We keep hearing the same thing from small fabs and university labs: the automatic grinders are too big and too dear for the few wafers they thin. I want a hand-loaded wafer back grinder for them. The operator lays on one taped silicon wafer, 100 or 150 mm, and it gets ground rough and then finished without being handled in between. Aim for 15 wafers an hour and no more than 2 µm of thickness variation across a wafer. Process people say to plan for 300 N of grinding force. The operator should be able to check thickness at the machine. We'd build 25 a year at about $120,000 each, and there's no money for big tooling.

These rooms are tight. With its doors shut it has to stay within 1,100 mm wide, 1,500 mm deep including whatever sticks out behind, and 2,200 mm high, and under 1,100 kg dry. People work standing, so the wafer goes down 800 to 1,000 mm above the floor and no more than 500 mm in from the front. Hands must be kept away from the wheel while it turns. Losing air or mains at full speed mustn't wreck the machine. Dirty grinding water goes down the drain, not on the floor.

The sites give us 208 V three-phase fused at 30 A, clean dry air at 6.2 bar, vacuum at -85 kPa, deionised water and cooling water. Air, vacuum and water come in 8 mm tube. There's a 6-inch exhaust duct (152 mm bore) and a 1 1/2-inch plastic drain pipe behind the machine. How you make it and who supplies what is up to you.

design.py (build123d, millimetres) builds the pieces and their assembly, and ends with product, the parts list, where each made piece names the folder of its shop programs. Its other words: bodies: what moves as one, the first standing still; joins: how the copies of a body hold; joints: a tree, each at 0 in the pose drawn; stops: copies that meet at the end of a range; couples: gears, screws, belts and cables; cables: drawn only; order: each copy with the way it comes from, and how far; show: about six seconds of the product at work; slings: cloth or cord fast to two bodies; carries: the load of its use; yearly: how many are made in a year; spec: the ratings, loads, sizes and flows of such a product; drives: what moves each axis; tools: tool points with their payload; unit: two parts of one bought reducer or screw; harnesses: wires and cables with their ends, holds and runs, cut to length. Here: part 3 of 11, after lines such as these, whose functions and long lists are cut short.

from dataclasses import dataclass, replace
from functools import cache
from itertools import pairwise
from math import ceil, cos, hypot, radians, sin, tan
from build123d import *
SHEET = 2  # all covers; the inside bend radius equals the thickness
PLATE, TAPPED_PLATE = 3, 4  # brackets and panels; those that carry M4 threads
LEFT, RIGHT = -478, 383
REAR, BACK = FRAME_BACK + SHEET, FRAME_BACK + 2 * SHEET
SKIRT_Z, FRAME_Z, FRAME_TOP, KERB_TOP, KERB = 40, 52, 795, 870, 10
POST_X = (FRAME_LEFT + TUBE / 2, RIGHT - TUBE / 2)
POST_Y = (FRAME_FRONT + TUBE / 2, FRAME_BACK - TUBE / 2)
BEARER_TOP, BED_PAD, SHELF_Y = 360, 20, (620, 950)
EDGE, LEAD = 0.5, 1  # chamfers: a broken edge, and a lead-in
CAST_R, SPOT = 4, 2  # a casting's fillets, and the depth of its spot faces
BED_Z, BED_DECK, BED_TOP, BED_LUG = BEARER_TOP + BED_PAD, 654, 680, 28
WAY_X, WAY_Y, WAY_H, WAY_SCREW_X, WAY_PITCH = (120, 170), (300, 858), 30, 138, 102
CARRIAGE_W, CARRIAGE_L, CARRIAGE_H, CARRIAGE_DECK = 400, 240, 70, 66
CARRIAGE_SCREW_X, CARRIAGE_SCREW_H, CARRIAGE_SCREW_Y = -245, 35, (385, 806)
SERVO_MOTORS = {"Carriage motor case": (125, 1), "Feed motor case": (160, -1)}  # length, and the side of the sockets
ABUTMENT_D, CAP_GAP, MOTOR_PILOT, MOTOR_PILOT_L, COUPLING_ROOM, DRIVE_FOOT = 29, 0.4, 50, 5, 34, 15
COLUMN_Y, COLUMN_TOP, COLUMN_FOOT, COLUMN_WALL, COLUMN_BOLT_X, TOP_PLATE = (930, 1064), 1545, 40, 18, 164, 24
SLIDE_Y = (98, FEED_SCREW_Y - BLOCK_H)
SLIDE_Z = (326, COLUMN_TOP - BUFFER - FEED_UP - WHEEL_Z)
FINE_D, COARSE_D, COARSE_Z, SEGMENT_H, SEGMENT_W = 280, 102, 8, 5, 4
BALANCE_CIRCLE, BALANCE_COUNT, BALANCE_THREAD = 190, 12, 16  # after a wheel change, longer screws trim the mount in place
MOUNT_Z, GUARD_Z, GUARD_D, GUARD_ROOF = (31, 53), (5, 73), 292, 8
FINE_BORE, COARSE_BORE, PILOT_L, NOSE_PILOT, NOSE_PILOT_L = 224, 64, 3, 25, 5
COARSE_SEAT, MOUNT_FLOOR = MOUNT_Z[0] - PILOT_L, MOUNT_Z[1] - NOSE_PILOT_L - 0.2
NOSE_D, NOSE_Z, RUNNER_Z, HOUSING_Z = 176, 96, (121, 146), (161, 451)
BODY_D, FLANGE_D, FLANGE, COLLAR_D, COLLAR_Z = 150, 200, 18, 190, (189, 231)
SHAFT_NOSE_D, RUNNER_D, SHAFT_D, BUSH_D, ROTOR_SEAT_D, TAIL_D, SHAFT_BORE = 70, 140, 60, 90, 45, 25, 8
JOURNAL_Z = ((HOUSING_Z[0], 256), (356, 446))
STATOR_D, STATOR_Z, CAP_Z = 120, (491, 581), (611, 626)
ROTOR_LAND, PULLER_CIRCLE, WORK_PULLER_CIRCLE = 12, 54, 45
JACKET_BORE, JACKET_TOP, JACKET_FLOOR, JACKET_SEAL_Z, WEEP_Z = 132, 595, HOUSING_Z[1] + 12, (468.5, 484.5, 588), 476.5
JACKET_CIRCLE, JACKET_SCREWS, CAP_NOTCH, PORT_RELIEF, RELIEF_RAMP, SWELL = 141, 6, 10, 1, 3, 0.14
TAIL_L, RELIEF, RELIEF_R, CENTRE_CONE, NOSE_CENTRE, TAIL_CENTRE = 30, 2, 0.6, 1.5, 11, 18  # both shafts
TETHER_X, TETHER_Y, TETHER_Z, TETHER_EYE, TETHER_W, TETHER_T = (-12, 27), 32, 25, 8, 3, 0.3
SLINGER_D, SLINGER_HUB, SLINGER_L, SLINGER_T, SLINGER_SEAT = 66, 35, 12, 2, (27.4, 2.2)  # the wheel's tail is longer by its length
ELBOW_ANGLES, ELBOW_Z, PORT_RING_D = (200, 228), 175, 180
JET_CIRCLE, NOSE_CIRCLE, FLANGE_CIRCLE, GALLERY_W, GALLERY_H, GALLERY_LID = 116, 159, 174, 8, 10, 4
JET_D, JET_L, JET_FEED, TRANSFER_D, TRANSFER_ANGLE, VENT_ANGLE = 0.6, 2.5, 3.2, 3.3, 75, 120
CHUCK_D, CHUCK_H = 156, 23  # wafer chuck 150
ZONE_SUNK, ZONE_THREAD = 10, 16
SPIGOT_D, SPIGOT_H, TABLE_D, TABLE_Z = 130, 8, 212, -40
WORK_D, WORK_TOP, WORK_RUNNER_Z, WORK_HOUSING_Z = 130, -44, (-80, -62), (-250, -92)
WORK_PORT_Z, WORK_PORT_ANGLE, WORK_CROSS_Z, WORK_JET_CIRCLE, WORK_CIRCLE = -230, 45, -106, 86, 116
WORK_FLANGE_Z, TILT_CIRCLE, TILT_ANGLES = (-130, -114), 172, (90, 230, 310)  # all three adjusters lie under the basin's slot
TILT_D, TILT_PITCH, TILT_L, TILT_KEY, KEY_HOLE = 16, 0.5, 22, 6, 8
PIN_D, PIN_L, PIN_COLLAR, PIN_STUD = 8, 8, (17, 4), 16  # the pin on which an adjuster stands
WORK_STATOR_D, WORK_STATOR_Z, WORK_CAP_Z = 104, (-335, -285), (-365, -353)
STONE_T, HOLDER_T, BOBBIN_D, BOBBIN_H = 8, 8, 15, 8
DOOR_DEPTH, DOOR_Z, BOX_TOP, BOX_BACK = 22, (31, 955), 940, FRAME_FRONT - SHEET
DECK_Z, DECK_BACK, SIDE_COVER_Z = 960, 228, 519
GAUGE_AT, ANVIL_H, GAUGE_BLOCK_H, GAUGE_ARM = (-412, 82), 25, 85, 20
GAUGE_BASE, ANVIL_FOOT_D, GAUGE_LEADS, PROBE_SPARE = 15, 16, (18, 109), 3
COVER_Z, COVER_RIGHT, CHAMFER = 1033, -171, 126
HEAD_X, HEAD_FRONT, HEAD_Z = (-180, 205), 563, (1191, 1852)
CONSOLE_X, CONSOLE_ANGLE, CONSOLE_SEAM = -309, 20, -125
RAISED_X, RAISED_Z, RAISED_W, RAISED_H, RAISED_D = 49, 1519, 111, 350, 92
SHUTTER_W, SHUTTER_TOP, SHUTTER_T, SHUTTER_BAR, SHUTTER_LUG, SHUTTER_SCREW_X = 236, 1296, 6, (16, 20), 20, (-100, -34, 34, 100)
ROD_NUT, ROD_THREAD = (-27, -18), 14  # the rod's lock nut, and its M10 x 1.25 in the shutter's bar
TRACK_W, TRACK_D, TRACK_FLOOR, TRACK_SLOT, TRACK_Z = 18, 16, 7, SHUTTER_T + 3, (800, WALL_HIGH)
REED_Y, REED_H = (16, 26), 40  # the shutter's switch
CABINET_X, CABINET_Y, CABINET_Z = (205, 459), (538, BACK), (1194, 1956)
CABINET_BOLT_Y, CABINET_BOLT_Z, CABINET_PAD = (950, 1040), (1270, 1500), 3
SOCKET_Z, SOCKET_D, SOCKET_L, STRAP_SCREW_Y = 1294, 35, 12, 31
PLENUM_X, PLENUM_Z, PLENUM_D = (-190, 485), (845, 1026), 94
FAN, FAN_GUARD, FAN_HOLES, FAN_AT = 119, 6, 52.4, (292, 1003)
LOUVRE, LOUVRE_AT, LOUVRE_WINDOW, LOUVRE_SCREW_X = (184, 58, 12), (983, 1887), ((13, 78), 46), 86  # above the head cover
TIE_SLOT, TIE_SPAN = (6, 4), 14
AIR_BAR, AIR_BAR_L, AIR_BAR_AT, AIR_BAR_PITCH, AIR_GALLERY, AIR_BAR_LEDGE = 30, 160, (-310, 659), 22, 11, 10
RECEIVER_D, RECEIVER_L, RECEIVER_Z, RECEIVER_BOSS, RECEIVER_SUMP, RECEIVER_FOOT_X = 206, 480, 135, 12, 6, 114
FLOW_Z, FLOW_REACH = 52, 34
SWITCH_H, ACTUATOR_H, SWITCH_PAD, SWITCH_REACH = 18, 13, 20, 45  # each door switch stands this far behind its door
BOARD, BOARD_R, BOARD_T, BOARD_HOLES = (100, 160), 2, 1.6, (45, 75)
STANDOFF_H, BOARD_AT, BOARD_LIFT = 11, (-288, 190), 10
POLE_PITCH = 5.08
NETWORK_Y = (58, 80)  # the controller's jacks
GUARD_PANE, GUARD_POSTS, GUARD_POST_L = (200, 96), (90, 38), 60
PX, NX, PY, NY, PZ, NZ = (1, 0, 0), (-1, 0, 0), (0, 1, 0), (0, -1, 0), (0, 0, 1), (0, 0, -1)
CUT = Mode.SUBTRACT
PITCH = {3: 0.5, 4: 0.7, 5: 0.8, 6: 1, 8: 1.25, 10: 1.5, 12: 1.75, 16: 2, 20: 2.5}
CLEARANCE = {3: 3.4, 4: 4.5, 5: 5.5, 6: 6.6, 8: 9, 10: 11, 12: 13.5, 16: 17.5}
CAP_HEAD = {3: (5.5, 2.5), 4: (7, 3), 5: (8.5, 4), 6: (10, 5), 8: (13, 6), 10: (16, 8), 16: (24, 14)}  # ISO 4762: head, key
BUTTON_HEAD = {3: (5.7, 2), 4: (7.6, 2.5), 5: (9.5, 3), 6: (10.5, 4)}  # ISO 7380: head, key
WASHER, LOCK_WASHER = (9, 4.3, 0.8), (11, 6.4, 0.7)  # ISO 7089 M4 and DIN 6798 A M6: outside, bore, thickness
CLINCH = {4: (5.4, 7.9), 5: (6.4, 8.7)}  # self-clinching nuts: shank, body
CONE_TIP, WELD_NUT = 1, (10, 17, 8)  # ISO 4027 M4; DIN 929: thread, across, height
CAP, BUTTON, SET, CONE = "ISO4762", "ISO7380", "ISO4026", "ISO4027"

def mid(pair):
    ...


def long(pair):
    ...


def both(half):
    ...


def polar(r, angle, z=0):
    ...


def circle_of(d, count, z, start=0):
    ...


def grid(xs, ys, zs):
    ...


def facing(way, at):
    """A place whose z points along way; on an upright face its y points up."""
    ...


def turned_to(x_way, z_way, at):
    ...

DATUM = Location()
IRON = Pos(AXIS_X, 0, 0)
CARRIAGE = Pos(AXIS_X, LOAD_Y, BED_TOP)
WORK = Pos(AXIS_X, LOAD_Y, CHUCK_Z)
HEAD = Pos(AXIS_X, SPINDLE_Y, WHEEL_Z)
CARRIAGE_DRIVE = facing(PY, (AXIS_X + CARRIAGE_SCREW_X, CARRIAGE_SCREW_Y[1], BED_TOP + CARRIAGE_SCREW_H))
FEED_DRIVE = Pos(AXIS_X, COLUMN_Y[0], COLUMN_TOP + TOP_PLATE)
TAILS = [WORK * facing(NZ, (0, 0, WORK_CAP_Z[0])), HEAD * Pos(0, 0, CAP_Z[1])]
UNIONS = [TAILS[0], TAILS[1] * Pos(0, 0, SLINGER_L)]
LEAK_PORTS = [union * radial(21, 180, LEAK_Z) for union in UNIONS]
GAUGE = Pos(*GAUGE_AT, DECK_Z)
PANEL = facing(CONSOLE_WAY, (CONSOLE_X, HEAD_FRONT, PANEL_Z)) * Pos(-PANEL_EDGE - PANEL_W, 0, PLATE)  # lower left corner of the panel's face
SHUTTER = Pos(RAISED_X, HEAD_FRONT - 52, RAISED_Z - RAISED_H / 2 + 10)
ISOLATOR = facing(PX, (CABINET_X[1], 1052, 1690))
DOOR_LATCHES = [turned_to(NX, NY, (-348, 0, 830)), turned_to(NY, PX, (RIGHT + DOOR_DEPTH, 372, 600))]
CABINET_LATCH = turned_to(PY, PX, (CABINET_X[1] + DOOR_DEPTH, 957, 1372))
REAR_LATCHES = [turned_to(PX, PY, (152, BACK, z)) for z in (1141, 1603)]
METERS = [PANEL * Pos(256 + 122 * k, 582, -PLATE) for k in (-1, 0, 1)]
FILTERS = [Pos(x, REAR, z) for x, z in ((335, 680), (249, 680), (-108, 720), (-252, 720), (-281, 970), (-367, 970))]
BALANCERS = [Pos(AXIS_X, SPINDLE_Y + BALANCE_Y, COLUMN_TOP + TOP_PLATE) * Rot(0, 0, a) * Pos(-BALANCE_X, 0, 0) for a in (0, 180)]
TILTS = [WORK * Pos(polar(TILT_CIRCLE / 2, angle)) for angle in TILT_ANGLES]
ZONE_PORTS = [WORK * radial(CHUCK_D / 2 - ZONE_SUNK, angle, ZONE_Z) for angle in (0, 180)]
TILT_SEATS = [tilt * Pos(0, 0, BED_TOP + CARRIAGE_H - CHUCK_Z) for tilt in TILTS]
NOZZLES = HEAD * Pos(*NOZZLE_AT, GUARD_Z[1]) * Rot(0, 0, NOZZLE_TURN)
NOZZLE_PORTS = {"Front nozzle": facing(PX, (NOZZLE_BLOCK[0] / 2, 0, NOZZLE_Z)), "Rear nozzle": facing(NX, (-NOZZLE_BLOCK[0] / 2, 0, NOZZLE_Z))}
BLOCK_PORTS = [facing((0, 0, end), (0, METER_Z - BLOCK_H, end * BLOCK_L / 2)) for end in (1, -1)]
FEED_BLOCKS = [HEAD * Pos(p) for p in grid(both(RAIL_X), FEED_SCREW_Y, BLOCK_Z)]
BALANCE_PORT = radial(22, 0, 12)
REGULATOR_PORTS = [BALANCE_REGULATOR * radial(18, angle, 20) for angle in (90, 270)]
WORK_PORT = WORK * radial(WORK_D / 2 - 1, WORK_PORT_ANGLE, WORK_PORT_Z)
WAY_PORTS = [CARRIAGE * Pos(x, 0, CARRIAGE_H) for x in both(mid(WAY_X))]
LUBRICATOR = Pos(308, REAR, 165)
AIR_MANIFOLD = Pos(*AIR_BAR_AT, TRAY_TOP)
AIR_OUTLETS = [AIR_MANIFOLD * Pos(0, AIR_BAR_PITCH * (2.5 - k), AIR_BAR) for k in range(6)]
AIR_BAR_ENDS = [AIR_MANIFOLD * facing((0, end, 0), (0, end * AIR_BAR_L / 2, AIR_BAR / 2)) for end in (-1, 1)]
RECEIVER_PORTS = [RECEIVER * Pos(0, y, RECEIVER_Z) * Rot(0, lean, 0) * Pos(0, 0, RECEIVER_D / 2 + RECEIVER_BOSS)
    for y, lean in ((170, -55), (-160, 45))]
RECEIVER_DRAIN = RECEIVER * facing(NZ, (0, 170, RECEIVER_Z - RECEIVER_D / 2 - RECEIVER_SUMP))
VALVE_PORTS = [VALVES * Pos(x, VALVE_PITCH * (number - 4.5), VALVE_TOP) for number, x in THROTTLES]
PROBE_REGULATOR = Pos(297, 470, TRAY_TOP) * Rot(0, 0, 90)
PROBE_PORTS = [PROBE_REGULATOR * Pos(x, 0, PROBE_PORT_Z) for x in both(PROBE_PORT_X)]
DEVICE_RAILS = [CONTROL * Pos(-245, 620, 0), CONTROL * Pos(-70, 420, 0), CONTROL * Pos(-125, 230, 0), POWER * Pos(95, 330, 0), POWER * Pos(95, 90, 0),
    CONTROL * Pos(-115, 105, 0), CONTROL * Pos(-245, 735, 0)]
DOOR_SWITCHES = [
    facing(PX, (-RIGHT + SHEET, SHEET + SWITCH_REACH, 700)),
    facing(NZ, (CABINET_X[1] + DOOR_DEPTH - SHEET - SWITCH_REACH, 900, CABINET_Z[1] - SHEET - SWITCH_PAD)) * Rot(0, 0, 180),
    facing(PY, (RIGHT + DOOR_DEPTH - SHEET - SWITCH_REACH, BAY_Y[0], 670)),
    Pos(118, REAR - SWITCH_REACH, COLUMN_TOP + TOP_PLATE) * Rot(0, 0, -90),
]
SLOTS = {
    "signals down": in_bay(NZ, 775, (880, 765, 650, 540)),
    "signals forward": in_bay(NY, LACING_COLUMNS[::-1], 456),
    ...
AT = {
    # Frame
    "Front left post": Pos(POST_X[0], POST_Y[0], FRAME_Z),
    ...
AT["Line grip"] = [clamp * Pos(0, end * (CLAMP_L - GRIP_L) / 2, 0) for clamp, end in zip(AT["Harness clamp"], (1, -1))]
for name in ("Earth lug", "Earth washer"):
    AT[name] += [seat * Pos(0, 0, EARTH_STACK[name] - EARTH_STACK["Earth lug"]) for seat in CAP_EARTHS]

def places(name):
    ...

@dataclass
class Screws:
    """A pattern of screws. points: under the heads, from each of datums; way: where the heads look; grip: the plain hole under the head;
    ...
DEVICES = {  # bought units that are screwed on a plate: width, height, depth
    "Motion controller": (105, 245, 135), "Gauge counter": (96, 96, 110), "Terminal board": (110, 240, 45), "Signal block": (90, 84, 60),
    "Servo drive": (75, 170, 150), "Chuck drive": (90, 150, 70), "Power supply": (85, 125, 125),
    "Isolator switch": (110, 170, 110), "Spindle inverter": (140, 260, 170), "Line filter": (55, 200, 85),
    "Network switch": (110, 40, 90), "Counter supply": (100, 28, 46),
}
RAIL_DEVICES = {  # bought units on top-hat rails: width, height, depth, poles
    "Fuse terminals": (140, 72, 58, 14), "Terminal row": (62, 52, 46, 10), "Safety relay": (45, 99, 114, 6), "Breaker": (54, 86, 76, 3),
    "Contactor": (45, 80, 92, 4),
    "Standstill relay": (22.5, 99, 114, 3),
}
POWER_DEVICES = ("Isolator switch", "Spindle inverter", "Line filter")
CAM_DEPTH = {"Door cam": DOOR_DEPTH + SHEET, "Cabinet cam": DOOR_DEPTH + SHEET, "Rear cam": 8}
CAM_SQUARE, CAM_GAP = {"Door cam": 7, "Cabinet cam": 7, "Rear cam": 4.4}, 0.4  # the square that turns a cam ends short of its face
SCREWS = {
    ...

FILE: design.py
    "Thrust screw": Screws(CAP, 6, 70, 58, NZ, circle_of(NOSE_CIRCLE, 6, NOSE_Z + 7, 30),
        ("Thrust plate", "Thrust spacer", "Thrust journal", "Spindle housing"), HEAD, 7),
    "Gallery plug": Screws(SET, 6, 8, 0, polar(1, ELBOW_ANGLES[1]), [polar(BODY_D / 2 - 1, ELBOW_ANGLES[1], mid(JOURNAL_Z[1]))],
        ("Spindle housing",), HEAD),
    "Thrust plug": Screws(SET, 4, 4, 0, polar(1, TRANSFER_ANGLE), [polar(NOSE_D / 2 - 0.5, TRANSFER_ANGLE, z) for z in (NOSE_Z + 7, RUNNER_Z[1] + 7)],
        ("Thrust plate", "Thrust journal"), HEAD),
    "Jacket screw": Screws(CAP, 6, 25, 12, PZ, circle_of(106, 6, JACKET_FLOOR, 30), ("Water jacket", "Spindle housing"), HEAD),
    "Motor housing screw": Screws(CAP, 4, 25, CAP_Z[0] - JACKET_TOP, PZ, circle_of(JACKET_CIRCLE, JACKET_SCREWS, CAP_Z[0], 30),
        ("Motor housing", "Water jacket"), HEAD),
    "Spindle cap screw": Screws(CAP, 5, 20, long(CAP_Z) - 5, PZ, circle_of(133, 4, CAP_Z[1] - 5, 45), ("Spindle cap", "Motor housing"), HEAD, 5),
    "Guard screw": Screws(CAP, 5, 20, 6, NZ, circle_of(150, 3, NOSE_Z - 6), ("Wheel guard", "Thrust plate"), HEAD),
    "Nozzle block screw": Screws(CAP, 4, 16, GUARD_ROOF, NZ, [(0, 0, -GUARD_ROOF)], ("Wheel guard", "Nozzle block"), NOZZLES),
    "Mount screw": Screws(CAP, 8, 30, 13, NZ, circle_of(46, 4, MOUNT_Z[0] + 9, 45), ("Wheel mount", "Spindle shaft"), HEAD, 9 + 2 * PILOT_L),
    "Mount plug": Screws(SET, 5, 8, 0, circle_of(2, 4, 0), circle_of(FINE_D - 2, 4, mid(MOUNT_Z)), ("Wheel mount",), HEAD),
    "Trim screw": Screws(SET, 6, 8, 0, NZ, circle_of(BALANCE_CIRCLE, BALANCE_COUNT, COARSE_SEAT + 1, 15), ("Wheel mount",), HEAD),
    "Fine wheel screw": Screws(CAP, 6, 25, 10, NZ, circle_of(242, 8, MOUNT_Z[0] - 10, 22.5), ("Fine wheel", "Wheel mount"), HEAD, 7),
    "Coarse wheel screw": Screws(CAP, 5, 20, 9, NZ, circle_of(78, 4, COARSE_SEAT - 9, 45), ("Coarse wheel", "Wheel mount"), HEAD, 6),
    "Boot screw": Screws(BUTTON, 4, 10, 2 * SHEET, PZ, circle_of(242, 4, 5 + 2 * SHEET, 40), ("Hood", "Basin back", "Spindle boot", "Boot ring"),
        AT["Boot ring"]),
    # Covers
    "Bulkhead screw": Screws(BUTTON, 5, 10, SHEET, NY, grid(POST_X[1], BOX_BACK, (200, 700)) + grid(POST_X[0], BOX_BACK, (560, 860)),
        ("Bulkhead", "Front left post", "Front right post")),
    "Side cover screw": Screws(BUTTON, 5, 10, SHEET, NY, [(-456, DOOR_DEPTH, 901), (-413, DOOR_DEPTH, 931)], ("Side cover", "Cover bracket")),
    "Deck screw": Screws(BUTTON, 5, 10, SHEET, PZ, [(0, 0, DECK_Z - BOX_TOP)], ("Deck", "Deck spacer"), AT["Deck spacer"]),
    "Anvil screw": Screws(CAP, 6, 25, GAUGE_BASE + SHEET, NZ, [(0, 0, -GAUGE_BASE - SHEET)], ("Gauge base", "Deck", "Gauge anvil"), GAUGE),
    "Gauge block screw": Screws(CAP, 6, 30, GAUGE_BASE + SHEET, NZ, grid(0, (84, 128), -GAUGE_BASE - SHEET),
        ("Gauge base", "Deck", "Gauge block"), GAUGE),
    "Gauge arm screw": Screws(CAP, 6, 70, GAUGE_BLOCK_H - 27, NZ, grid(both(17), 103, 27), ("Gauge block", "Gauge arm"), GAUGE, 27),
    "Probe screw": Screws(SET, 4, 4, 0, NY, [(0, -10, GAUGE_BLOCK_H + GAUGE_ARM / 2)], ("Gauge arm",), GAUGE),
    "Left panel screw": Screws(BUTTON, 5, 10, SHEET, NX, grid(LEFT, POST_Y, (170, 530, 890)), ("Left panel", "Front left post", "Rear left post")),
    "Left cover screw": Screws(BUTTON, 5, 10, SHEET, NX, grid(LEFT, (400, 665, 930), 985), ("Left cover", "Left top rail")),
    "Utility panel screw": Screws(BUTTON, 5, 10, SHEET, PY, grid(355, REAR, (100, 440, 775)) + grid(POST_X[0], REAR, (100, 440, 775, 1000)),
        ("Utility panel", "Rear left post", "Rear right post")),
    "Console screw": Screws(BUTTON, 5, 10, 2 * SHEET, PZ, grid((-290, -215), SHELF_Y, COVER_Z + SHEET),
        ("Console floor", "Left cover", "Shelf bearer")),
    "Cabinet bolt": Screws(CAP, 8, 30, SHEET + CABINET_PAD, PX, grid(CABINET_X[0] + SHEET, CABINET_BOLT_Y, CABINET_BOLT_Z),
        ("Cabinet shell", "Cabinet pad", "Column")),
    "Head cover right screw": Screws(BUTTON, 5, 10, SHEET, PX, grid(CABINET_X[0] + SHEET, HEAD_FRONT + 19, (1250, 1520, 1790)),
        ("Cabinet shell", "Head cover")),
    "Head cover left screw": Screws(BUTTON, 5, 10, SHEET, PX, grid(HEAD_X[0] + SHEET, HEAD_FRONT + 19, (1400, 1650)),
        ("Head cover", "Console shell")),
    "Head panel screw": Screws(BUTTON, 4, 10, SHEET, PY, grid((CONSOLE_SEAM + 10, 194), BACK, (1045, 1310, 1575, 1840)),
        ("Head panel", "Console shell", "Rear jamb")),
    "Access screw": Screws(BUTTON, 5, 10, SHEET, PZ, grid(both(147), both(160), SHEET), ("Access plate", "Head cover"), AT["Access plate"]),
    "Raised box screw": Screws(BUTTON, 5, 10, SHEET, PY, grid(both(24), RAISED_H / 2, -12), ("Raised box", "Shutter bracket"), AT["Raised box"]),
    "Shutter screw": Screws(CAP, 4, 16, SHUTTER_T + WASHER[2], PZ, [(0, 0, WASHER[2])], ("Shutter", "Shutter bar"), AT["Shutter washer"]),
    "Track screw": Screws(BUTTON, 4, 10, TRACK_FLOOR - 3, PZ, grid((-25, 90), 0, TRACK_FLOOR - 3),
        ("Shutter track", "Basin"), AT["Shutter track"], 3),
    "Shutter switch screw": Screws(BUTTON, 3, 8, 4, PZ, grid(both(8), REED_Y[1] + 7, 4), ("Shutter switch", "Shutter bracket"), SHUTTER),
    "Door cam screw": Screws(BUTTON, 5, 10, CAM_GAP, NZ, [(0, 0, -CAM_DEPTH["Door cam"] - PLATE)], ("Door latch stud",), DOOR_LATCHES),
    "Cabinet cam screw": Screws(BUTTON, 5, 10, CAM_GAP, NZ, [(0, 0, -CAM_DEPTH["Cabinet cam"] - PLATE)], ("Cabinet handle",), CABINET_LATCH),
    "Rear cam screw": Screws(BUTTON, 3, 8, CAM_GAP, NZ, [(0, 0, -CAM_DEPTH["Rear cam"] - PLATE)], ("Rear latch paddle",), REAR_LATCHES),
    "Isolator screw": Screws(BUTTON, 6, 10, SHEET, NZ, grid(0, (-115, 88), -SHEET), ("Cabinet shell", "Isolator base"), ISOLATOR),
    "Socket screw": Screws(BUTTON, 4, 10, PLATE, PZ, grid(both(18.5), both(18.5), PLATE), ("Large socket", "Cabinet shell"), AT["Large socket"]),
    "Service outlet screw": Screws(BUTTON, 4, 10, SHEET, PZ, grid(0, both(STRAP_SCREW_Y), 0), ("Cabinet shell", "Service outlet"),
        AT["Service outlet"]),
    # Console
    "Console panel screw": Screws(BUTTON, 5, 10, PLATE, PZ, grid(432, (22, 42, 455, 475), 0) + [(232, 492, 0), (88, 266, 0)],
        ("Console panel", "Console shell"), PANEL),
    "Meter screw": Screws(BUTTON, 3, 8, SHEET, NZ, grid(both(38), 0, -SHEET), ("Console shell", "Meter"), METERS),
    "Monitor screw": Screws(BUTTON, 3, 8, PLATE, NZ, grid(both(118), both(78), -PLATE), ("Console panel", "Monitor"), AT["Monitor"]),

    "Keypad screw": Screws(BUTTON, 3, 8, PLATE, NZ, grid(both(40), 0, -PLATE), ("Console panel", "Keypad"), AT["Keypad"]),
    "Counter screw": Screws(BUTTON, 3, 8, PLATE, NZ, grid(both(35), 0, -PLATE), ("Console panel", "Counter"), AT["Counter"]),
    # Utilities and electrics
    "Plenum screw": Screws(CAP, 5, 100, PLENUM_D, PZ, [(0, 0, PLENUM_D - SHEET)], ("Plenum face", "Plenum back", "Neck", "Utility panel"),
        AT["Plenum spacer"]),
    "Filter screw": Screws(BUTTON, 4, 10, PLATE, PY, grid(both(20), PLATE, 16), ("Filter head", "Utility panel", "Rear right post"), FILTERS),
    "Regulator screw": Screws(BUTTON, 4, 10, PLATE, PY, grid(both(32), PLATE, -24), ("Regulator", "Utility panel"), AT["Regulator"]),
    "Lubricator screw": Screws(BUTTON, 5, 10, PLATE, PY, grid(both(52), PLATE, 203),
        ("Lubricator pump", "Utility panel", "Rear right post"), LUBRICATOR),
    "Tank screw": Screws(CAP, 4, 16, 10, PZ, grid(both(70), (10, 113), 140), ("Lubricator pump", "Lubricator tank"), LUBRICATOR),
    "Water valve screw": Screws(BUTTON, 4, 10, PLATE, PY, grid(both(14), PLATE, -26), ("Water valve", "Utility panel"), AT["Water valve"]),
    "Manifold screw": Screws(BUTTON, 4, 10, 4, PZ, grid(0, both(102), 4), ("Valve manifold", "Floor tray"), AT["Valve manifold"]),
    "Probe regulator screw": Screws(BUTTON, 4, 10, 4, PZ, grid(both(37), 0, 4), ("Probe regulator", "Floor tray"), PROBE_REGULATOR),
    "Condensate drain screw": Screws(BUTTON, 4, 10, 4, PZ, grid(0, both(24), 4), ("Condensate drain", "Floor tray"), AT["Condensate drain"]),
    "Trap screw": Screws(BUTTON, 4, 10, 4, PZ, grid(0, both(62), 4), ("Vacuum trap", "Floor tray"), AT["Vacuum trap"]),
    "Receiver screw": Screws(BUTTON, 5, 10, 4, PZ, grid(both(RECEIVER_FOOT_X), both(120), 4), ("Air receiver", "Floor tray"), AT["Air receiver"]),
    "Pressure switch screw": Screws(BUTTON, 4, 10, 4, PZ, grid(both(26), 0, 4), ("Pressure switch", "Floor tray"), AT["Pressure switch"]),
    "Flow switch screw": Screws(BUTTON, 4, 10, 4, PZ, grid(both(42), 0, 4), ("Flow switch", "Floor tray"), AT["Flow switch"]),
    "Air manifold screw": Screws(CAP, 5, 20, AIR_BAR / 2, PZ, grid(AIR_BAR / 2 + 3, both(2 * AIR_BAR_PITCH), AIR_BAR / 2),
        ("Air manifold", "Floor tray"), AIR_MANIFOLD, AIR_BAR / 2),
    "Terminal guard screw": Screws(BUTTON, 4, 10, PLATE, PZ, grid(*map(both, GUARD_POSTS), PLATE), ("Terminal guard",), AT["Terminal guard"]),
    "Plate screw": Screws(BUTTON, 6, 10, TAPPED_PLATE, PZ, [(0, 0, STANDOFF_H + TAPPED_PLATE)], ("Control plate", "Power plate", "Plate standoff"),
        AT["Plate standoff"]),
    "Device rail screw": Screws(BUTTON, 4, 10, 1, PZ, grid(both(75), 0, 1), ("Device rail", "Control plate", "Power plate"), DEVICE_RAILS),
    "Duct screw": Screws(BUTTON, 4, 10, 2, PZ, grid(0, both(190), 2), ("Wire duct", "Control plate", "Power plate"), AT["Wire duct"]),
    "Board screw": Screws(BUTTON, 3, 8, BOARD_T, PZ, grid(*map(both, BOARD_HOLES), BOARD_T), ("Interface board",), AT["Interface board"]),
    "Transformer screw": Screws(BUTTON, 5, 10, PLATE, PZ, grid(both(45), both(68), PLATE), ("Transformer", "Power plate"), AT["Transformer"]),
    "Fan screw": Screws(CAP, 4, 16, SHEET + FAN_GUARD, PZ, grid(both(FAN_HOLES), both(FAN_HOLES), FAN_GUARD),
        ("Fan guard", "Cabinet floor", "Cabinet fan"), AT["Fan guard"]),
    "Outlet screw": Screws(BUTTON, 4, 10, PLATE, PZ, grid(both(LOUVRE_SCREW_X), both(18), PLATE), ("Outlet louvre", "Cabinet shell"),
        AT["Outlet louvre"]),
    "Door switch screw": Screws(CAP, 4, 25, SWITCH_H, PZ, grid(0, both(14), SWITCH_H),
        ("Door switch", "Box shell", "Switch pad", "Front right post", "Top plate"), DOOR_SWITCHES),
    "Switch actuator screw": Screws(BUTTON, 4, 10, ACTUATOR_H - 7, PZ, grid(0, both(14), ACTUATOR_H - 7), ("Switch actuator", "Switch bracket"),
        AT["Switch actuator"], 7),
    **{f"{name} screw": Screws(BUTTON, 4, 10, PLATE, PZ, grid(0, both(h / 2 + 7), PLATE),
        (name, "Power plate" if name in POWER_DEVICES else "Control plate"), AT[name]) for name, (w, h, d) in DEVICES.items()},
}

BUSHINGS = {  # units that a ring nut holds in a panel: thread, pitch, its length, the panel's thickness, the nut's height, the drilled pieces
    "Start button": (30, 1.5, 14, SHEET, 5, ("Front door",)),
    "Door latch": (19, 1, 18, SHEET, 4, ("Front door", "Side door")),
    "Cabinet latch": (19, 1, 18, SHEET, 4, ("Cabinet door",)),
    "Rear latch": (12, 1, 7, SHEET, 3, ("Rear door",)),
    "Stop button": (22, 1, 14, PLATE, 4, ("Console panel",)),
    "Key switch": (22, 1, 14, PLATE, 4, ("Console panel",)),
    "Jog lever": (22, 1, 14, PLATE, 4, ("Console panel",)),
    "Speed knob": (10, 0.75, 9, PLATE, 2, ("Console panel",)),
    "Toggle switch": (12, 1, 9, PLATE, 3, ("Console panel",)),
    "Panel gauge": (52, 1.5, 14, PLATE, 6, ("Console panel",)),
    "Conduit elbow": (32, 1.5, 12, SHEET, 5, ("Cabinet shell",)),
    "Service switch": (12, 1, 9, SHEET, 3, ("Cabinet shell",)),
    "Small socket": (22, 1, SOCKET_L, SHEET, 4, ("Cabinet shell",)),
    "Supply union": (12, 1, 14, SHEET + PLATE, 3, ("Supply strip", "Utility panel")),
    "Shutter cylinder": (22, 1.5, 16, PLATE, 6, ("Shutter bracket",)),
    "Level switch": (12, 1, 9, SHEET, 3, ("Basin",)),
}
DOWELS = {  # ISO 2338 pins in reamed holes: diameter, length, their tops, the piece that grips each pair, those they locate
    "Column dowel": (12, 60, [IRON * Pos(x, mid(COLUMN_Y), BED_TOP + COLUMN_FOOT) for x in both(COLUMN_BOLT_X)], ("Column", "Bed")),
    "Top plate dowel": (8, 40, [IRON * Pos(x, mid(COLUMN_Y), COLUMN_TOP + TOP_PLATE) for x in both(100)], ("Top plate", "Column")),
    "Drive dowel": (6, 24, [CARRIAGE_DRIVE * facing(PY, (x, DRIVE_FOOT - CARRIAGE_SCREW_H, 78.5)) for x in both(44)]
        + [FEED_DRIVE * Pos(x, 0, DRIVE_FOOT) for x in both(46)], ("Carriage drive housing", "Feed drive housing", "Bed", "Top plate")),
    "Thrust dowel": (5, 40, [HEAD * Pos(p) for p in circle_of(NOSE_CIRCLE, 2, mid(RUNNER_Z) + 20, 15)],
        ("Thrust spacer", "Thrust plate", "Thrust journal")),
    "Work thrust dowel": (4, 28, [WORK * Pos(p) for p in circle_of(WORK_CIRCLE, 2, mid(WORK_RUNNER_Z) + 14, 15)],
        ("Work spacer", "Work thrust plate", "Work thrust journal")),
}

FITTINGS = {  # thread, pitch, its length, the hexagon, the tube, and the ways of its legs if it isn't straight
    "Jacket fitting": (10, 1, 6, 14, 8, ()),
    "Union fitting": (10, 1, 6, 14, 8, ()),
    "Air fitting": (10, 1, 6, 12, 6, (NY,)),
    "Water elbow": (10, 1, 6, 12, 6, (NY,)),
    "Balance tee": (10, 1, 6, 12, 6, (PX, NX)),
    **dict.fromkeys(("Oil elbow", "Nut elbow"), (6, 1, 5, 8, 4, (NY,))),
    "Main fitting": (12, 1, 7, 17, 10, ()),
    "Check valve": (12, 1, 7, 19, 10, (NY,)),
    "Branch fitting": (10, 1, 6, 12, 6, ()),
    "Pilot fitting": (6, 1, 5, 8, 4, ()),
}
TEE_REACH = 22  # of a union tee's legs
GLANDS = {"Work gland": (12, 15, 7), "Spindle gland": (20, 24, 12)}  # thread (pitch 1.5), hexagon, cable


def socket_at(plug, at, way=PZ, row=PX):
    return plug, turned_to(row, way, at)


def clamp_row(names, way, first, step):
    """Wire entries that look along way, a step apart."""
    return {name: turned_to(step, way, Vector(first) + Vector(step) * k) for k, name in enumerate(names.split())}


def end_row(unit, names, end, x, pitch, depth):
    """Wire entries in the upper (1) or lower (-1) end of a unit."""
    return clamp_row(names, (0, end, 0), (x, end * {**DEVICES, **RAIL_DEVICES}[unit][1] / 2, depth), (pitch, 0, 0))


def numbered(first, last, suffix=""):
    return " ".join(f"{k}{suffix}" for k in range(first, last + 1))


SOCKET_H = 5
SOCKET_SIZES = {  # a rectangle, or a diameter
    "D-sub 9": (31, 13), "D-sub 15": (39, 13), "D-sub 25": (53, 13), "pluggable 3.81 4": (17, 8), "pluggable 3.81 8": (32, 8),
    "pluggable 5.08 5": (27, 9), "pluggable 5.08 7": (37, 9), "C13": (30, 22), "KK 8": (21, 6), "M8 3": 8, "M12 4": 12, "M12 5": 12, "M12 8": 12,
    "M17 7": 17, "BNC": 10,
}
SOCKETS = {  # on bought units: the plug, and the socket's mouth; x runs from pin 1 onward
    "Motion controller": {
        **{name: socket_at("D-sub 9", (-38.5, 36 * k - 100, 135), row=PY)
            for k, name in enumerate(("chuck", "feed", "carriage", "counter", "service", "spare"))},
        **{f"ways {k}": socket_at("D-sub 25", (18, y, 135), row=PY) for k, y in ((1, -85), (2, -20))},
        "video": socket_at("BNC", (-14, 25, 135)), "network": socket_at("RJ45", (-14, NETWORK_Y[1], 121), row=PY),
    },
    "Terminal board": {f"ways {k}": socket_at("D-sub 25", (-41, y, 30), row=PY) for k, y in ((1, -85), (2, -10))},
    "Gauge counter": {"probe": socket_at("M12 5", (-25, 53, 85), PY), "data": socket_at("D-sub 9", (-25, -53, 85), NY)},
    "Network switch": {"network": socket_at("RJ45", (-42, -8, 81))},
    "Servo drive": {"motor": socket_at("pluggable 5.08 7", (-23.5, -40, 147), row=PY), "encoder": socket_at("D-sub 15", (14, 0, 147)),
        "command": socket_at("D-sub 9", (-8, 90, 40), PY, PZ)},
    "Chuck drive": {"motor": socket_at("pluggable 5.08 5", (33, -40, 67), row=PY), "encoder": socket_at("D-sub 15", (-18, 30, 67)),
        "command": socket_at("D-sub 9", (-8, 80, 40), PY, PZ)},
    "Spindle inverter": {"control": socket_at("pluggable 3.81 8", (5, -135, 154), NY), "safety": socket_at("pluggable 3.81 4", (42, -135, 154), NY)},
    **{name: {"power": socket_at("M17 7", (side * 45, 0, length - 44), (side, 0, 0), PY),
        "encoder": socket_at("M12 8", (side * 32, 0, length - 12), (side, 0, 0), PY)} for name, (length, side) in SERVO_MOTORS.items()},
    "Monitor": {"mains": socket_at("C13", (-25, -69, -155), NZ), "video": socket_at("BNC", (25, -69, -155), NZ)},
    "Keypad": {"keys": socket_at("KK 8", (0, 0, -17), NZ)},
    "Valve manifold": {"coils": socket_at("D-sub 15", (-12, -98, 18), NY)},
    "Pressure switch": {"signal": socket_at("M12 4", (0, 0, 67))},
    "Flow switch": {"signal": socket_at("M12 4", (0, 0, FLOW_Z + 19))},
    "Level switch": {"signal": socket_at("M8 3", (0, 0, 27))},
    "Water valve": {"coil": socket_at("M8 3", (-20, 24, 36), NX, PY)},
    "Condensate drain": {"coil": socket_at("M8 3", (28, 0, 67))},
}
CLAMPS = {  # the screw terminals of bought units
    # A pole on a rail has two clamps above (a, b) and two below (c, d), so that no clamp takes more than one wire
    **{name: {terminal: seat for suffix, end, back in (("a", 1, 0), ("b", 1, 12), ("c", -1, 0), ("d", -1, 12)) for terminal, seat in
        end_row(name, numbered(1, poles, suffix), end, (w / poles - w) / 2, w / poles, min(0.7 * d - 8, 50) - back).items()}
        for name, (w, _, d, poles) in RAIL_DEVICES.items()},
    "Contact block": clamp_row("21 22", PY, (-5.5, RAIL_DEVICES["Contactor"][1] / 4, RAIL_DEVICES["Contactor"][2] + 18), (11, 0, 0)),
    "Terminal board": {**clamp_row(numbered(1, 40), PX, (38, 19.5 * POLE_PITCH, 47), (0, -POLE_PITCH, 0)),
        **clamp_row(numbered(41, 80), PX, (51, 19.5 * POLE_PITCH, 33), (0, -POLE_PITCH, 0))},
    "Signal block": {**clamp_row(numbered(1, 14), NX, (-45, 6.5 * POLE_PITCH, 24), (0, -POLE_PITCH, 0)),
        **clamp_row("15 16 P1 P2 P3 M1 M2 M3 M4 M5 A1 B1 A2 B2", NX, (-45, 6.5 * POLE_PITCH, 16), (0, -POLE_PITCH, 0))},
    "Motion controller": end_row("Motion controller", "P M", -1, -45, 6, 35) | end_row("Motion controller", "A B", -1, 38, 6, 45),
    "Gauge counter": end_row("Gauge counter", "P M", 1, 34, 7, 56) | end_row("Gauge counter", "C NO", -1, 34, 7, 35),
    "Counter supply": end_row("Counter supply", "P M", -1, 34, 7, 34) | clamp_row("L N", NX, (-50, -4, 23), (0, 8, 0)),
    "Network switch": clamp_row("P M", PZ, (40, POLE_PITCH / 2, 98), (0, -POLE_PITCH, 0)),
    "Power supply": end_row("Power supply", "L N PE M2", -1, -35, 7.5, 40) | end_row("Power supply", "M P", -1, 22, 7.5, 24),
    "Servo drive": end_row("Servo drive", "L1 L2 PE", 1, 10, 8, 22) | end_row("Servo drive", "P M", 1, 22, 6, 42),
    "Chuck drive": end_row("Chuck drive", "L1 L2 PE", 1, 10, 8, 22),
    "Isolator switch": end_row("Isolator switch", "1 3 5 PE1", 1, -30, 24, 62) | end_row("Isolator switch", "2 4 6 PE2", -1, -30, 24, 62),
    "Line filter": clamp_row("L1 L2 L3 PE1", NY, (-16.5, -98, 80), (11, 0, 0)) | clamp_row("T1 T2 T3 PE2", PY, (-16.5, 98, 80), (11, 0, 0)),
    "Spindle inverter": end_row("Spindle inverter", "L1 L2 L3 PE1", -1, 10, 10, 80) | end_row("Spindle inverter", "U V W PE2 SH", -1, -56, 10, 92),
    "Transformer": clamp_row("H1 H2 X1 X2 PE", PY, (-10, 55, 40), (10, 0, 0)),
}

TAPS = [  # threads for what is no screw: the piece, diameter, pitch, depth, the mouths, and a spot face's diameter
    ("Foot plate", 20, 2.5, FRAME_Z - SKIRT_Z, [AT["Front left post"]], 0),
    ("Stop block", 6, 1, 12, AT["Buffer"][:1], 0),
    ("Column", 6, 1, 12, AT["Buffer"][1:3], 18),
    ("Top plate", 6, 1, 12, AT["Buffer"][3:], 0),
    ("Top plate", 30, 1.5, TOP_PLATE, BALANCERS, 0),
    ("Carriage", 10, 1.5, 18, [CARRIAGE * Pos(side * mid(WAY_X), side * 70, CARRIAGE_H) for side in (-1, 1)], 0),  # eye bolts
    ("Slide", 10, 1.5, 18, [HEAD * Pos(x, mid(SLIDE_Y) - 2, SLIDE_Z[1]) for x in both(36)], 0),  # eye bolts
    ("Carriage", 6, 1, 7, WAY_PORTS, 0),
    ("Carriage", PIN_D, PITCH[PIN_D], PIN_STUD - 1, TILT_SEATS, 0),
    ("Work housing", TILT_D, TILT_PITCH, long(WORK_FLANGE_Z), [tilt * Pos(0, 0, WORK_FLANGE_Z[1]) for tilt in TILTS], 0),
    ("Work housing", 10, 1, 8, [WORK_PORT], 16),
    ("Work cap", 12, 1.5, long(WORK_CAP_Z) + PILOT_L, [AT["Work gland"]], 0),
    ("Work shaft", 16, 1.5, 16, [TAILS[0] * Pos(0, 0, TAIL_L)], 0),
    ("Spindle shaft", 16, 1.5, 16, [UNIONS[1] * Pos(0, 0, TAIL_L)], 0),
    ("Work rotor", 4, 0.7, 10, [WORK * facing(NZ, p) for p in circle_of(WORK_PULLER_CIRCLE, 4, WORK_STATOR_Z[0])], 0),
    ("Spindle rotor", 4, 0.7, 10, [HEAD * Pos(p) for p in circle_of(PULLER_CIRCLE, 4, STATOR_Z[1])], 0),
    ("Chuck base", 5, 0.8, ZONE_THREAD, ZONE_PORTS, 0),
    ("Wheel mount", 6, 1, BALANCE_THREAD, [HEAD * facing(NZ, p) for p in circle_of(BALANCE_CIRCLE, BALANCE_COUNT, COARSE_SEAT, 15)], 0),
    ("Spindle cap", 20, 1.5, long(CAP_Z) + PILOT_L, [AT["Spindle gland"]], 0),
    ("Spindle housing", 10, 1, 11, AT["Air elbow"], 20),
    ("Water jacket", 10, 1, 8, AT["Jacket fitting"], 17),
    ("Plate standoff", 6, 1, STANDOFF_H, [AT["Plate standoff"][0] * Pos(0, 0, STANDOFF_H)], 0),
    ("Nozzle block", 10, 1, 7, [AT["Water elbow"], *(NOZZLES * port for port in NOZZLE_PORTS.values())], 0),
    ("Stone holder", 4, 0.7, HOLDER_T, [AT["Stone mount"]], 0),
    ("Encoder case", 3, 0.5, 9, [TAILS[0] * Pos(TETHER_X[0], TETHER_Y, TETHER_Z)], 0),
    ("Union body", 6, 1, 7, LEAK_PORTS[:1], 10),
    ("Union body", 10, 1, 9, AT["Union fitting"][:1], 0),
    ("Balance cylinder", 10, 1, 8, [BALANCERS[0] * BALANCE_PORT], 15),
    ("Balance regulator", 10, 1, 8, REGULATOR_PORTS, 0),
    ("Carriage ball nut", 6, 1, 7, AT["Nut elbow"][:1], 9.6),
    ("Feed ball nut", 6, 1, 7, AT["Nut elbow"][1:], 9.6),
    ("Feed block", 6, 1, 7, [FEED_BLOCKS[0] * port for port in BLOCK_PORTS], 0),
    ("Air receiver", 12, 1, 9, RECEIVER_PORTS, 0),
    ("Air receiver", 10, 1, 8, [RECEIVER_DRAIN], 0),
    ("Valve manifold", 6, 1, 7, VALVE_PORTS, 0),
    ("Probe regulator", 6, 1, 7, PROBE_PORTS, 0),
    ("Shutter bar", 10, 1.25, ROD_THREAD + 3, [SHUTTER * Pos(0, 0, ROD_NUT[0])], 0),
    ("Air manifold", 12, 1, 8, [*AIR_OUTLETS[:2], *AIR_BAR_ENDS], 0),
    ("Air manifold", 10, 1, 8, AT["Branch fitting"], 0),
    ("Air manifold", 6, 1, 7, AT["Pilot fitting"][:2], 0),
    ("Control plate", 4, 0.7, TAPPED_PLATE, AT["Guard post"], 0),
]

SQUEEZE = 0.75  # a face seal's groove is this much of its cord deep
SEAL_GROOVE = (-0.4, 2.4)  # and its diameters differ from the ring's bore by so many cords
SEALS = {  # O-rings: bore, cord, the datum and the z of their middles
    "Jacket seal": (127, 3, HEAD, JACKET_SEAL_Z),
    "Slinger seal": (TAIL_D, 1.5, AT["Slinger"], [SLINGER_SEAT[1] / 2]),
    "Gallery seal": (132, 2, HEAD, [HOUSING_Z[0] + SQUEEZE]),
    "Mount seal": (15, 2, HEAD, [MOUNT_Z[1] - NOSE_PILOT_L - SQUEEZE]),
    "Work gallery seal": (100, 2, WORK, [WORK_HOUSING_Z[1] - SQUEEZE]),
    "Neck seal": (127, 2, WORK, [WORK_RUNNER_Z[1] - 4]),
    "Table seal": (52, 2, WORK, [TABLE_Z + SQUEEZE]),
    "Chuck seal": (121, 2, WORK, [SPIGOT_H - CHUCK_H - SQUEEZE]),
}
TRANSFER_SEAL, TRANSFER_SEAT = (5, 1.5), 1.2
AT.update({name: [datum * Pos(0, 0, z) for z in levels] for name, (_, _, datum, levels) in SEALS.items()})
AT["Transfer seal"] = [datum * Pos(polar(circle / 2 - 1, TRANSFER_ANGLE, z)) for datum, circle, (low, high) in ((WORK, WORK_CIRCLE, WORK_RUNNER_Z),
    (HEAD, NOSE_CIRCLE, RUNNER_Z)) for z in (low + TRANSFER_SEAT / 2, high - TRANSFER_SEAT / 2)]
AT.update({name: [top * Pos(0, 0, -length) for top in tops] for name, (_, length, tops, _) in DOWELS.items()})
AT.update({name: pattern.places for name, pattern in SCREWS.items()})

SCREW_NAMES = {CAP: "Cap screw", BUTTON: "Panel screw", SET: "Set screw", CONE: "Cone screw"}
SCREW_PIECES, SCREW_COPY = {}, {}  # screws of one size are one piece, whichever pattern they stand in
for pattern, s in SCREWS.items():
    piece = f"{SCREW_NAMES[s.kind]} M{s.d}x{s.length}"
    SCREW_PIECES[piece] = s
    for k, spot in enumerate(s.places):
        AT.setdefault(piece, []).append(spot)
        SCREW_COPY[f"{pattern}-{k + 1}"] = f"{piece}-{len(AT[piece])}"

STOCK = {  # so are fittings, nuts and washers that serve in several places
    "Nut elbow": "Oil elbow", "Pilot fitting": "Tube fitting M6", "Jacket fitting": "Tube fitting M10", "Union fitting": "Tube fitting M10",
    "Air fitting": "Tube elbow M10", "Water elbow": "Tube elbow M10", "Earth nut": "Hex nut M6", "Gib nut": "Hex nut M6",
    "Shutter washer": "Washer M4",
}
for use, piece in STOCK.items():
    for k, spot in enumerate(places(use)):
        AT.setdefault(piece, []).append(spot)
        SCREW_COPY[f"{use}-{k + 1}"] = f"{piece}-{len(AT[piece])}"

CLINCHED = {  # the sheets that carry clinch nuts, and the screws that go into them
    "Floor tray": ["Manifold screw", "Trap screw", "Receiver screw", "Pressure switch screw", "Flow switch screw", "Air manifold screw",
        "Leak sensor screw", "Probe regulator screw", "Condensate drain screw", "Water tee screw-3"],
    "Basin": ["Hood left screw", "Track screw"],
    "Hood": ["Hood edge screw"],
    "Utility panel": [*(f"Filter screw-{k}" for k in range(3, 13)), "Regulator screw", "Water valve screw", "Lubricator screw-1", "Plenum screw-3",
        "Water tee screw-2"],
    "Neck": ["Plenum screw-1", "Plenum screw-2", "Hood right screw"],
    "Box shell": ["Door switch screw-1", "Door switch screw-2"],
    "Cover bracket": ["Side cover screw"],
    "Head cover": ["Head cover right screw", "Access screw"],
    "Console shell": ["Head cover left screw", "Console panel screw", *(f"Head panel screw-{k}" for k in range(1, 5))],
    "Rear jamb": [f"Head panel screw-{k}" for k in range(5, 9)],
    "Power plate": ["Transformer screw"],
    "Shutter bracket": ["Raised box screw"],
    "Cabinet shell": ["Socket screw", "Outlet screw"],
}
CLINCHED_T = {**dict.fromkeys(CLINCHED, SHEET), "Power plate": TAPPED_PLATE, "Shutter bracket": PLATE}
CLINCH_NUTS = []  # sheet, thread, place, copy
for sheet, screws in CLINCHED.items():
    for pattern, _, number in (screw.partition("-") for screw in screws):
        s = SCREWS[pattern]
        nuts = AT.setdefault(f"Clinch nut M{s.d}", [])
        for spot in [s.places[int(number) - 1]] if number else s.places:
            nuts.append(spot * Pos(0, 0, -s.grip - CLINCHED_T[sheet]) * Rot(180, 0, 0))
            CLINCH_NUTS.append((sheet, s.d, nuts[-1], f"Clinch nut M{s.d}-{len(nuts)}"))

AT["Way plug"] = [screw * Pos(0, 0, SCREWS["Way screw"].sunk) for screw in AT["Way screw"]]

RING_NUTS, NUT_COPY = {}, {}  # ring nuts of one size are one piece, whichever unit they hold

for unit, (d, pitch, _, panel, height, _) in BUSHINGS.items():
    piece = f"Ring nut M{d}x{pitch}"
    RING_NUTS[piece] = (d, pitch, height)
    for k, spot in enumerate(places(unit)):
        AT.setdefault(piece, []).append(spot * Pos(0, 0, -panel - height))
        NUT_COPY[f"{unit}-{k + 1}"] = f"{piece}-{len(AT[piece])}"


# ---------------------------------------------------------------- Features
# Each adds to, or cuts from, the piece that is being built.


def limits(size):
    return both(size / 2) if isinstance(size, (int, float)) else sorted(size)


def block(x, y, z, mode=Mode.ADD):
    """A box; each size is a pair of limits, or a length about the origin."""
    sides = [limits(size) for size in (x, y, z)]
    with Locations(tuple(mid(side) for side in sides)):
        Box(*(long(side) for side in sides), mode=mode)


def rod(d, z, at=(0, 0, 0), way=PZ, mode=Mode.ADD):
    """A cylinder between the limits z, measured from at along way."""
    with Locations(facing(way, at) * Pos(0, 0, mid(z))):
        Cylinder(d / 2, abs(long(z)), mode=mode)


def bore(d, z, at=(0, 0, 0), way=PZ):
    rod(d, z, at, way, CUT)


def outline(plane, corners):
    """A sketch through corners (u, v) or (u, v, radius)."""
    if sum(a[0] * b[1] - b[0] * a[1] for a, b in zip(corners, [*corners[1:], corners[0]])) < 0:
        corners = corners[::-1]
    with BuildSketch(plane) as sketch:
        Polygon(*(corner[:2] for corner in corners), align=None)
        for u, v, radius in (corner for corner in corners if len(corner) == 3):
            fillet(sketch.vertices().sort_by_distance((u, v, 0))[0], radius)
    return sketch.sketch


def rectangle(u, v, radius=0):
    (u0, u1), (v0, v1) = limits(u), limits(v)
    return [(*corner, radius) if radius else corner for corner in ((u0, v0), (u1, v0), (u1, v1), (u0, v1))]


def hexagon(across):
    return [corner[:2] for corner in circle_of(across / cos(radians(30)), 6, 0)]


def prism(axis, corners, size, mode=Mode.ADD, datum=DATUM):
    """An outline in (y, z), (x, z) or (x, y), extruded along "X", "Y" or "Z"."""
    plane, way = {"X": (Plane.YZ, PX), "Y": (Plane.XZ, PY), "Z": (Plane.XY, PZ)}[axis]
    start, end = limits(size)
    plane = Plane(datum * Pos(Vector(way) * start) * plane.location)
    extrude(outline(plane, corners), end - start, dir=(datum * Pos(way)).position - datum.position, mode=mode)


def lathe(profile, datum=DATUM, mode=Mode.ADD):
    """A profile of (diameter, z), revolved about z."""
    sketch = outline(Plane(datum * Plane.XZ.location), [(d / 2, *rest) for d, *rest in profile])
    revolve(sketch, Axis(datum.position, Plane(datum).z_dir), mode=mode)


def chamfered(profile, size=EDGE):
    """A profile of (diameter, z) with its square outside corners broken, where both faces have room for it."""
    points = [Vector(d / 2, z) for d, z, *_ in profile]
    sense = sum(a.cross(b).Z for a, b in zip(points, [*points[1:], points[0]]))
    corners = []
    for k, point in enumerate(points):
        legs = (points[k - 1] - point, points[(k + 1) % len(points)] - point)
        outside = abs(legs[0].dot(legs[1])) < 1e-6 and legs[1].cross(legs[0]).Z * sense > 0
        if size and outside and point.X and len(profile[k]) == 2 and min(leg.length for leg in legs) > 2.5 * size:
            corners += [(2 * end.X, end.Y) for end in (point + leg.normalized() * size for leg in legs)]
        else:
            corners.append(profile[k])
    return corners


def steps(inside, start, *lands, edge=0):
    """A turned piece with a through bore (0: none): from z = start, each land (diameter, z) runs to its z."""
    profile, z = [(inside, start)], start
    for d, end in lands:
        profile += [(d, z), (d, end)]
        z = end
    lathe(chamfered([*profile, (inside, z)], edge))


def ring(outside, inside, z, edge=0):
    steps(inside, z[0], (outside, z[1]), edge=edge)


def groove(diameters, z):
    lathe(rectangle(diameters, z), mode=CUT)


def seal_groove(name, on_face=True):
    """The groove of an O-ring, in a face or round a land."""
    inside, cord, _, levels = SEALS[name]
    for z in levels:
        if on_face:
            groove([inside + part * cord for part in SEAL_GROOVE], [z + half for half in both(SQUEEZE * cord / 2)])
        else:
            groove((inside, inside + 3 * cord), [z + half for half in both(0.7 * cord)])


def lead_in(d, at, way, size=LEAD):
    """A chamfer at the mouth of a bore; way looks out of it."""
    lathe([(0, -size), (d, -size), (d + 2 * size, 0), (0, 0)], facing(way, at), CUT)


def pad(axis, corners, base, top, root=CAST_R):
    """A cast pad that rises along the axis from the face at base, with a fillet round its root."""
    along = {"X": Axis.X, "Y": Axis.Y, "Z": Axis.Z}[axis]
    ground = rectangle(*((min(c[k] for c in corners) - 3 * root, max(c[k] for c in corners) + 3 * root) for k in (0, 1)))
    behind = (base, base + (1 if top < base else -1))
    with BuildPart() as raised:
        prism(axis, ground, behind)
        prism(axis, corners, (base, top))
        fillet(raised.faces().filter_by(along).filter_by_position(along, base - 0.01, base + 0.01)[0].inner_wires()[0].edges(), root)
        prism(axis, ground, behind, CUT)
    add(raised.part)


def boss(d, height, at, way=PZ, root=3):
    """A round cast pad."""
    lathe([(0, -1), (d + 2 * root + 1, -1), (d + 2 * root + 1, 0), (d, 0, root), (d, height), (0, height)], facing(way, at))


def room(x, y, z, radius=10):
    """A hollow of a casting, round in all its corners."""
    with BuildPart() as core:
        block(x, y, z)
        fillet(core.edges(), radius)
    add(core.part, mode=CUT)


def inset_corner(before, corner, after, first, second):
    """Where two edges meet when they are moved to their left by first and second."""
    a, b = (Vector(corner) - Vector(before)).normalized(), (Vector(after) - Vector(corner)).normalized()
    point = Vector(corner) + (b * first - a * second) / a.cross(b).Z
    return point.X, point.Y


def folded(axis, path, size, t=SHEET, bend=1, datum=DATUM):
    """A sheet with parallel bends of inside radius bend * t: path is one face, the metal lies to its left."""
    near, far, inner, outer = [], [], bend * t, (bend + 1) * t
    for k, corner in enumerate(path):
        if 0 < k < len(path) - 1:
            left = (Vector(corner) - Vector(path[k - 1])).cross(Vector(path[k + 1]) - Vector(corner)).Z > 0
            near.append((*corner, outer if left else inner))
            far.append((*inset_corner(path[k - 1], corner, path[k + 1], t, t), inner if left else outer))
        else:
            run = (Vector(path[max(k, 1)]) - Vector(path[max(k, 1) - 1])).normalized()
            near.append(corner)
            far.append((corner[0] - t * run.Y, corner[1] + t * run.X))
    prism(axis, near + far[::-1], size, datum=datum)


def tray(corners, depths, t=SHEET):
    """A sheet whose outer face is z = 0, with a flange of the given depth (0: none) folded down from each edge.

    The corners run anticlockwise and are relieved.
    """
    count, bend = len(corners), 2 * t
    back = [bend if depth else 0 for depth in depths]
    flat = [inset_corner(corners[k - 1], corners[k], corners[(k + 1) % count], back[k - 1], back[k]) for k in range(count)]
    runs = [Vector(flat[(k + 1) % count]) - Vector(flat[k]) for k in range(count)]
    prism("Z", flat, (-t, 0))
    for k, depth in enumerate(depths):
        if depth:
            edge = turned_to(runs[k], PZ, (*flat[k], 0))
            turns = [runs[k].get_angle(runs[j]) if depths[j] else 0 for j in (k - 1, (k + 1) % count)]
            notches = [t / 2 if 0 < turn < 60 else 0 for turn in turns]
            prism("X", [(t, 0), (-bend, 0, bend), (-bend, -depth), (-t, -depth), (-t, -t, t), (t, -t)],
                (notches[0], runs[k].length - notches[1]), datum=edge)
            ears = [turn and t * tan(radians(turn / 2)) - 0.2 for turn in turns]
            prism("X", rectangle((-bend, -t), (-depth, -bend)), (-ears[0], runs[k].length + ears[1]), datum=edge)


def seats(box, name, spots, reach):
    """Those of the places that lie in the piece's box, in the piece's own coordinates."""
    found = {}
    for own in places(name):
        for spot in spots:
            seat = own.inverse() * spot
            ends = [(seat * Pos(0, 0, z)).position for z in (0.5, -reach)]
            if all(min(a, b) < high + 0.01 and max(a, b) > low - 0.01 for a, b, low, high in zip(*ends, box.min, box.max)):
                found[tuple(round(v, 2) + 0 for v in seat.position)] = seat
    return list(found.values())


@cache
def stepped_hole(top, *lands, point=140):
    """From z = top downward, each land (diameter, z) runs to its z; the last ends in the drill's point."""
    profile, z = [(0, top)], top
    for d, end in lands:
        if end < z:
            profile += [(d, z), (d, end)]
            z = end
    with BuildPart() as hole:
        lathe([*profile, (0, z - d / 2 / tan(radians(point / 2)))])
    return hole.part


def blind(d, z, at=(0, 0, 0), way=PZ, point=118):
    """A drilled passage whose point lies beyond the first of the limits z."""
    add(facing(way, at) * Pos(0, 0, z[0]) * Rot(0 if z[0] < z[1] else 180, 0, 0) * stepped_hole(abs(long(z)), (d, 0), point=point), mode=CUT)


def thread(name, d, pitch, depth):
    """The lands of a tapped hole; in a bought unit only the thread is drawn."""
    return [(d, -depth)] + ([] if "bought" in PIECES[name] else [(round(d - pitch + 0.01, 1), -depth - 2.5 * pitch)])


def drill(part, name):
    """The counterbores, clearance holes, threads and dowel holes of every fastening that goes through the named piece."""
    box, own, holes = part.part.bounding_box(), places(name)[0].inverse(), []
    for pattern, s in SCREWS.items():
        if name in s.through:
            top = s.sunk + 2 if s.kind in (SET, CONE) else s.sunk and s.sunk + 0.5
            plain = [] if s.kind in (SET, CONE) else [(CAP_HEAD[s.d][0] + 1, 0), (CLEARANCE[s.d], -s.grip)]
            hole = stepped_hole(top, *plain, *thread(name, s.d, PITCH[s.d], s.length + 2 * PITCH[s.d]))
            holes += [seat * hole for seat in seats(box, name, AT[pattern], s.length)]
    for piece, d, pitch, depth, mouths, spot_face in TAPS:
        if piece == name:
            hole = stepped_hole(spot_face and SPOT + 1, (spot_face, 0), *thread(name, d, pitch, depth))
            holes += [own * mouth * hole for mouth in mouths]
    for d, length, tops, through in DOWELS.values():
        if name in through:
            hole = stepped_hole(0, (d, -length / 2 - d / 4), (d - 0.2, -length / 2 - d / 4 - 1.5))
            holes += [top * Pos(0, 0, -length / 2) * Rot(turn, 0, 0) * hole for top in seats(box, name, tops, length) for turn in (0, 180)]
    holes += [own * nut * stepped_hole(0, (CLINCH[d][0], -CLINCHED_T[sheet])) for sheet, d, nut, _ in CLINCH_NUTS if sheet == name]
    for unit, (d, pitch, length, panel, nut, through) in BUSHINGS.items():
        if name in through:
            with Locations(*seats(box, name, places(unit), panel)):
                bore(d + 0.5, (-panel, 0))
    if holes:
        add(holes, mode=CUT)


def tie_slots(*seats):
    """The pair of slots that a cable tie passes, at each seat."""
    with Locations(*seats), GridLocations(1, TIE_SPAN, 1, 2):
        block(*TIE_SLOT, (-TAPPED_PLATE, 0), CUT)


def lacing(name):
    """The tie slots of the named sheet."""
    own = places(name)[0].inverse()
    tie_slots(*(own * place for points in SLOTS.values() for host, place in points if host == f"{name}-1"))


def connectors(name):
    """The sockets and wire entries of a bought unit."""
    for plug, seat in SOCKETS.get(name, {}).values():
        size = SOCKET_SIZES.get(plug)
        with Locations(seat):
            if isinstance(size, tuple):
                block(*size, (-SOCKET_H - 1, 0))
            elif size:
                rod(size, (-SOCKET_H - 1, 0))
    if name in CLAMPS:
        with Locations(*CLAMPS[name].values()):
            block(4, 4, (-3, 0), CUT)


def male(d, pitch, start, end):
    return {"male": True, "d": d, "pitch": pitch, "from": start, "to": end}


def female(d, pitch, start, end):
    return {"male": False, "d": d, "pitch": pitch, "from": start, "to": end}


# ---------------------------------------------------------------- Standard parts


@cache
def standard_screw(kind, d, length):
    with BuildPart() as part:
        point = CONE_TIP if kind == CONE else 0.8 * d
        tip = [(0, -length), (point, -length), (d, (d - point) / 2 - length), (d, 0)]
        if kind == CAP:
            (head, key), top = CAP_HEAD[d], d
            lathe([*tip, (head, 0), (head, 0.9 * d), (head - 0.2 * d, top), (0, top)])
        elif kind == BUTTON:
            (head, key), top = BUTTON_HEAD[d], 0.55 * d
            lathe([*tip, (head, 0), (head, 0.08 * d), (0.9 * head, 0.22 * d), (0.8 * d, top), (0, top)])
        else:
            key, top = d / 2, 0
            lathe([*tip, (0, 0)])
        prism("Z", hexagon(key), (top - 0.45 * d, top), CUT)
    return part.part


def make_screw(name):
    s = SCREW_PIECES[name]
    return standard_screw(s.kind, s.d, s.length)


@cache
def hex_nut(d, across, height):
    with BuildPart() as part:
        prism("Z", hexagon(across), (0, height))
        bore(d, (0, height))
    return part.part


def make_ring_nut(name):
    d, _, height = RING_NUTS[name]
    return hex_nut(d, d + (3 if d < 15 else 5), height)
